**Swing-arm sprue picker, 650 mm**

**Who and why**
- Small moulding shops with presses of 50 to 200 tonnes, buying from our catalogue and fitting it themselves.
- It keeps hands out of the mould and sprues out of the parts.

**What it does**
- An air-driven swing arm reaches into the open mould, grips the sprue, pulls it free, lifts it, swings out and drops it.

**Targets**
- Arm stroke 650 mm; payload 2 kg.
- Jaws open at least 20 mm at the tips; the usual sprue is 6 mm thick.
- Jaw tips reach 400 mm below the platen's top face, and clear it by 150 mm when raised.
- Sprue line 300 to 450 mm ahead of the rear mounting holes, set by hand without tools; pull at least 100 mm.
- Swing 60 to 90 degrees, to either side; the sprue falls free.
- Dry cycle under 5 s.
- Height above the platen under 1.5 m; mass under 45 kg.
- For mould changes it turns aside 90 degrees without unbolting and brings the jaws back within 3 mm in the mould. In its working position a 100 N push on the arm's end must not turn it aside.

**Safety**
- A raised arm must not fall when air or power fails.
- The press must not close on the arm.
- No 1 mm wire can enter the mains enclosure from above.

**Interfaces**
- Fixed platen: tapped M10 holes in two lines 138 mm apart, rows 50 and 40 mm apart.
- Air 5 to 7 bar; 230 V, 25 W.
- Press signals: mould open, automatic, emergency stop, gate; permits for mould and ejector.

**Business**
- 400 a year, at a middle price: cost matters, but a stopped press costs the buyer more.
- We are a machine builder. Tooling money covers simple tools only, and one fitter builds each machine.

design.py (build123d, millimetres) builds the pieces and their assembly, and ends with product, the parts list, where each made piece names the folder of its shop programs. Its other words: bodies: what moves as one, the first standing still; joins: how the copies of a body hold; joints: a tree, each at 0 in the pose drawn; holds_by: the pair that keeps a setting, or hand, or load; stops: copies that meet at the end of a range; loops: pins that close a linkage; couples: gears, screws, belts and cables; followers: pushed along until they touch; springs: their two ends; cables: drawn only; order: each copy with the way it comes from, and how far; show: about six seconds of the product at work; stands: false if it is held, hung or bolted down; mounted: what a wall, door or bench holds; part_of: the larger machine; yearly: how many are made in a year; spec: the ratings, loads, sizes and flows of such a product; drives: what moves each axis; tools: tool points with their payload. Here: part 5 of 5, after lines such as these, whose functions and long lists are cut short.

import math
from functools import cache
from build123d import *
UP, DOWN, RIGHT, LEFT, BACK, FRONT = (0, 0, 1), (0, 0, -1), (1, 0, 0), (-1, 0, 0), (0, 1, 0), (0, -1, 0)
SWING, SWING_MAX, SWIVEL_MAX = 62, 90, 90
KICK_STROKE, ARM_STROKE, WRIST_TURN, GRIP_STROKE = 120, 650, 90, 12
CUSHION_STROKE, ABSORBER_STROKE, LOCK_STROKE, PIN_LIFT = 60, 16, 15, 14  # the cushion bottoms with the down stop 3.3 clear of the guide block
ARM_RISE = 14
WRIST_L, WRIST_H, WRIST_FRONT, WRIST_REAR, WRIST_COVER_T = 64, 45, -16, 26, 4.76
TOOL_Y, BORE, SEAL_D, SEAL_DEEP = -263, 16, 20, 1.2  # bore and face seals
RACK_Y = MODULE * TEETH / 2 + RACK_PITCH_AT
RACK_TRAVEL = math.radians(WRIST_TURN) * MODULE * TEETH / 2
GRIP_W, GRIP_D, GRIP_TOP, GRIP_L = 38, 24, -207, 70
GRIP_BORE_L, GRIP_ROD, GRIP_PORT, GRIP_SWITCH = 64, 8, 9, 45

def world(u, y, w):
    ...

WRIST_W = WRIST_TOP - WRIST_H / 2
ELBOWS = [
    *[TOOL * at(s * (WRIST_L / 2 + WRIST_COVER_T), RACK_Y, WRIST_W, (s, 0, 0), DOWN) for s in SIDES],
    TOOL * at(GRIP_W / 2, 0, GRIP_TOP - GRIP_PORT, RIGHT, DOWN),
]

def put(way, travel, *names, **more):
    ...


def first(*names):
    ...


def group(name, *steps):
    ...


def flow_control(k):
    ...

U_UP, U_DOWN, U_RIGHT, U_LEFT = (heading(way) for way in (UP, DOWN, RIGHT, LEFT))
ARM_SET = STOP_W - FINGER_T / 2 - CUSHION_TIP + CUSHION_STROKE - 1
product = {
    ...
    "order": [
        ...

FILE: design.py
        group(
            "carriage", first("Carriage"), put(FRONT, 50, ("Ball bushing", 1, 2)), put(BACK, 50, ("Ball bushing", 3, 4)),
            put(FRONT, 5, ("Bushing washer", 1, 2)), put(BACK, 5, ("Bushing washer", 3, 4)), put(FRONT, 12, ("Bushing screw", 1, 2)), put(BACK, 12, ("Bushing screw", 3, 4)),
            put(BACK, 80, ("Rail block", 1), ("Block seal", 1, 2), ("Seal screw", 1, 2, 3, 4)), put(BACK, 80, ("Rail block", 2), ("Block seal", 3, 4), ("Seal screw", 5, 6, 7, 8)), put(FRONT, 25, "Block screw"),
            put(FRONT, 15, "Floating joint", "Tube clip"), put(U_DOWN, 900, "@arm"),
            group("main cylinder", first("Main cylinder", "Main piston rod"), put(U_DOWN, 75, ("Cylinder holder", 1)), put(U_DOWN, 60, ("Nose nut", 1)), put(U_DOWN, 25, "Main rod nut")),
            put(None, 0, "@main cylinder", path=[[14 * v for v in U_UP], [0, 80, 0]]),
            group(
                "cushion", first("Cushion cylinder", "Cushion rod"), put(U_DOWN, 75, ("Cylinder holder", 2)), put(U_DOWN, 60, ("Nose nut", 2)),
                put(U_UP, 12, ("Buffer collar", 1)), put(U_DOWN, 12, ("Buffer collar", 2)), put(U_UP, 10, ("Buffer", 1)), put(U_DOWN, 10, ("Buffer", 2))),
            put(BACK, 80, "@cushion"),
            group("lock", first("Lock cylinder", "Lock pin"), put(U_LEFT, 40, "Lock holder"), put(U_LEFT, 25, ("Nose nut", 3)), put(U_RIGHT, 10, "Lock knob")),
            put(U_RIGHT, 40, "@lock"), put(FRONT, 30, "Holder screw"), put(FRONT, 30, "Port extension"), put(BACK, 12, "Lift tap", "Tap banjo"),
            *[flow_control(k) for k in (5, 6, 7, 8, 9)], put(None, 0, "Cable tie", in_place="tied"),
            group("stop", first("Down stop"), put(U_LEFT, 10, "Stop clamp"), put(U_RIGHT, 25, "Stop screw")), put(U_UP, 120, "@stop"), put(U_UP, 10, "Beam cap"), put(U_UP, 20, "Cap screw"),
            group("sensor", first("Sensor seat"), put(U_DOWN, 50, "Proximity switch"), put(U_UP, 25, ("Sensor nut", 1)), put(U_DOWN, 30, ("Sensor nut", 2))),
            put(U_LEFT, 40, "@sensor"), put(BACK, 15, ("Bracket screw", 5, 6)),
            group("conduit end", first("Conduit bracket"), put(U_UP, 15, ("Conduit fitting", 1)), put(U_DOWN, 12, ("Fitting nut", 1))), put(U_UP, 40, "@conduit end"),
            group("carrier end", first("Carrier bracket"), put(U_RIGHT, 6, "Carrier nut"), put(U_UP, 10, ("Lead bush", 1)), put(BACK, 40, "Carrier foot"), put(U_LEFT, 30, "Carrier foot screw")),
            put(U_UP, 40, "@carrier end"), put(FRONT, 15, ("Bracket screw", 1, 2, 3, 4)), put(BACK, 10, "Carrier head"), put(BACK, 15, "Carrier head screw")),
        put(FRONT, 450, "@carriage"),
        group(
            "cross bar", first("Cross bar"), put(FRONT, 60, "Kick cylinder", "Kick piston rod"), put(BACK, 40, ("Nose nut", 4)), put(BACK, 20, "Kick rod nut"),
            put(FRONT, 80, ("Absorber", 1), ("Absorber plunger", 1)), put(FRONT, 30, ("Absorber nut", 1)),
            put(U_UP, 30, ("Lever stud", 1), ("Clamp lever", 1)), put(U_UP, 30, ("Lever stud", 2), ("Clamp lever", 2)), flow_control(3), flow_control(4)),
        put(FRONT, 330, "@cross bar"),
        group("end", first("End plate"), put(BACK, 15, "Profile dowel")),
        put(FRONT, 20, "@end"),
        put(FRONT, 35, ("Rod screw", 3, 4)),
        put(None, 0, "Conduit tie", "Bundle tie", in_place="tied"),
    ],

    "show": [
        {"move": {"arm": -ARM_RISE}, "seconds": 0.2},
        {"move": {"lock": LOCK_STROKE, "swing": -SWING, "kick": KICK_STROKE, "grip": GRIP_STROKE}, "seconds": 0.8},
        {"move": {"arm": ARM_SET}, "seconds": 0.6},
        {"move": {"kick": 0, "lock": 0}, "seconds": 0.4},
        {"move": {"grip": 4}, "seconds": 0.2},
        {"move": {"kick": KICK_STROKE, "lock": LOCK_STROKE}, "seconds": 0.4},
        {"move": {"arm": -ARM_RISE}, "seconds": 0.6},
        {"move": {"swing": SWING_MAX - SWING, "rack": RACK_TRAVEL}, "seconds": 1},
        {"move": {"arm": ARM_SET}, "seconds": 0.6},
        {"move": {"grip": GRIP_STROKE}, "seconds": 0.2},
        {"move": {"arm": -ARM_RISE}, "seconds": 0.6},
        {"move": {"swing": 0, "rack": 0, "kick": 0, "grip": 0, "lock": 0}, "seconds": 0.6},
        {"move": {"arm": 0}, "seconds": 0.2},
    ],
    "spec": {
        "grams": 36000,
        "volts": 230, "watts": 25,
        "flows": [  # from each elbow's tube to the room behind its piston
            {"of": "air", "bar": 6, "in": list((elbow * Pos(10, 0, 9)).position), "out": world(*room), "bore": 2}
            for elbow, room in zip(ELBOWS, [(-WRIST_L / 2 + 4, TOOL_Y + RACK_Y, WRIST_W), (WRIST_L / 2 + 0.4, TOOL_Y + RACK_Y, WRIST_W), (0, TOOL_Y, GRIP_TOP - GRIP_PORT)])
        ],
    },
}
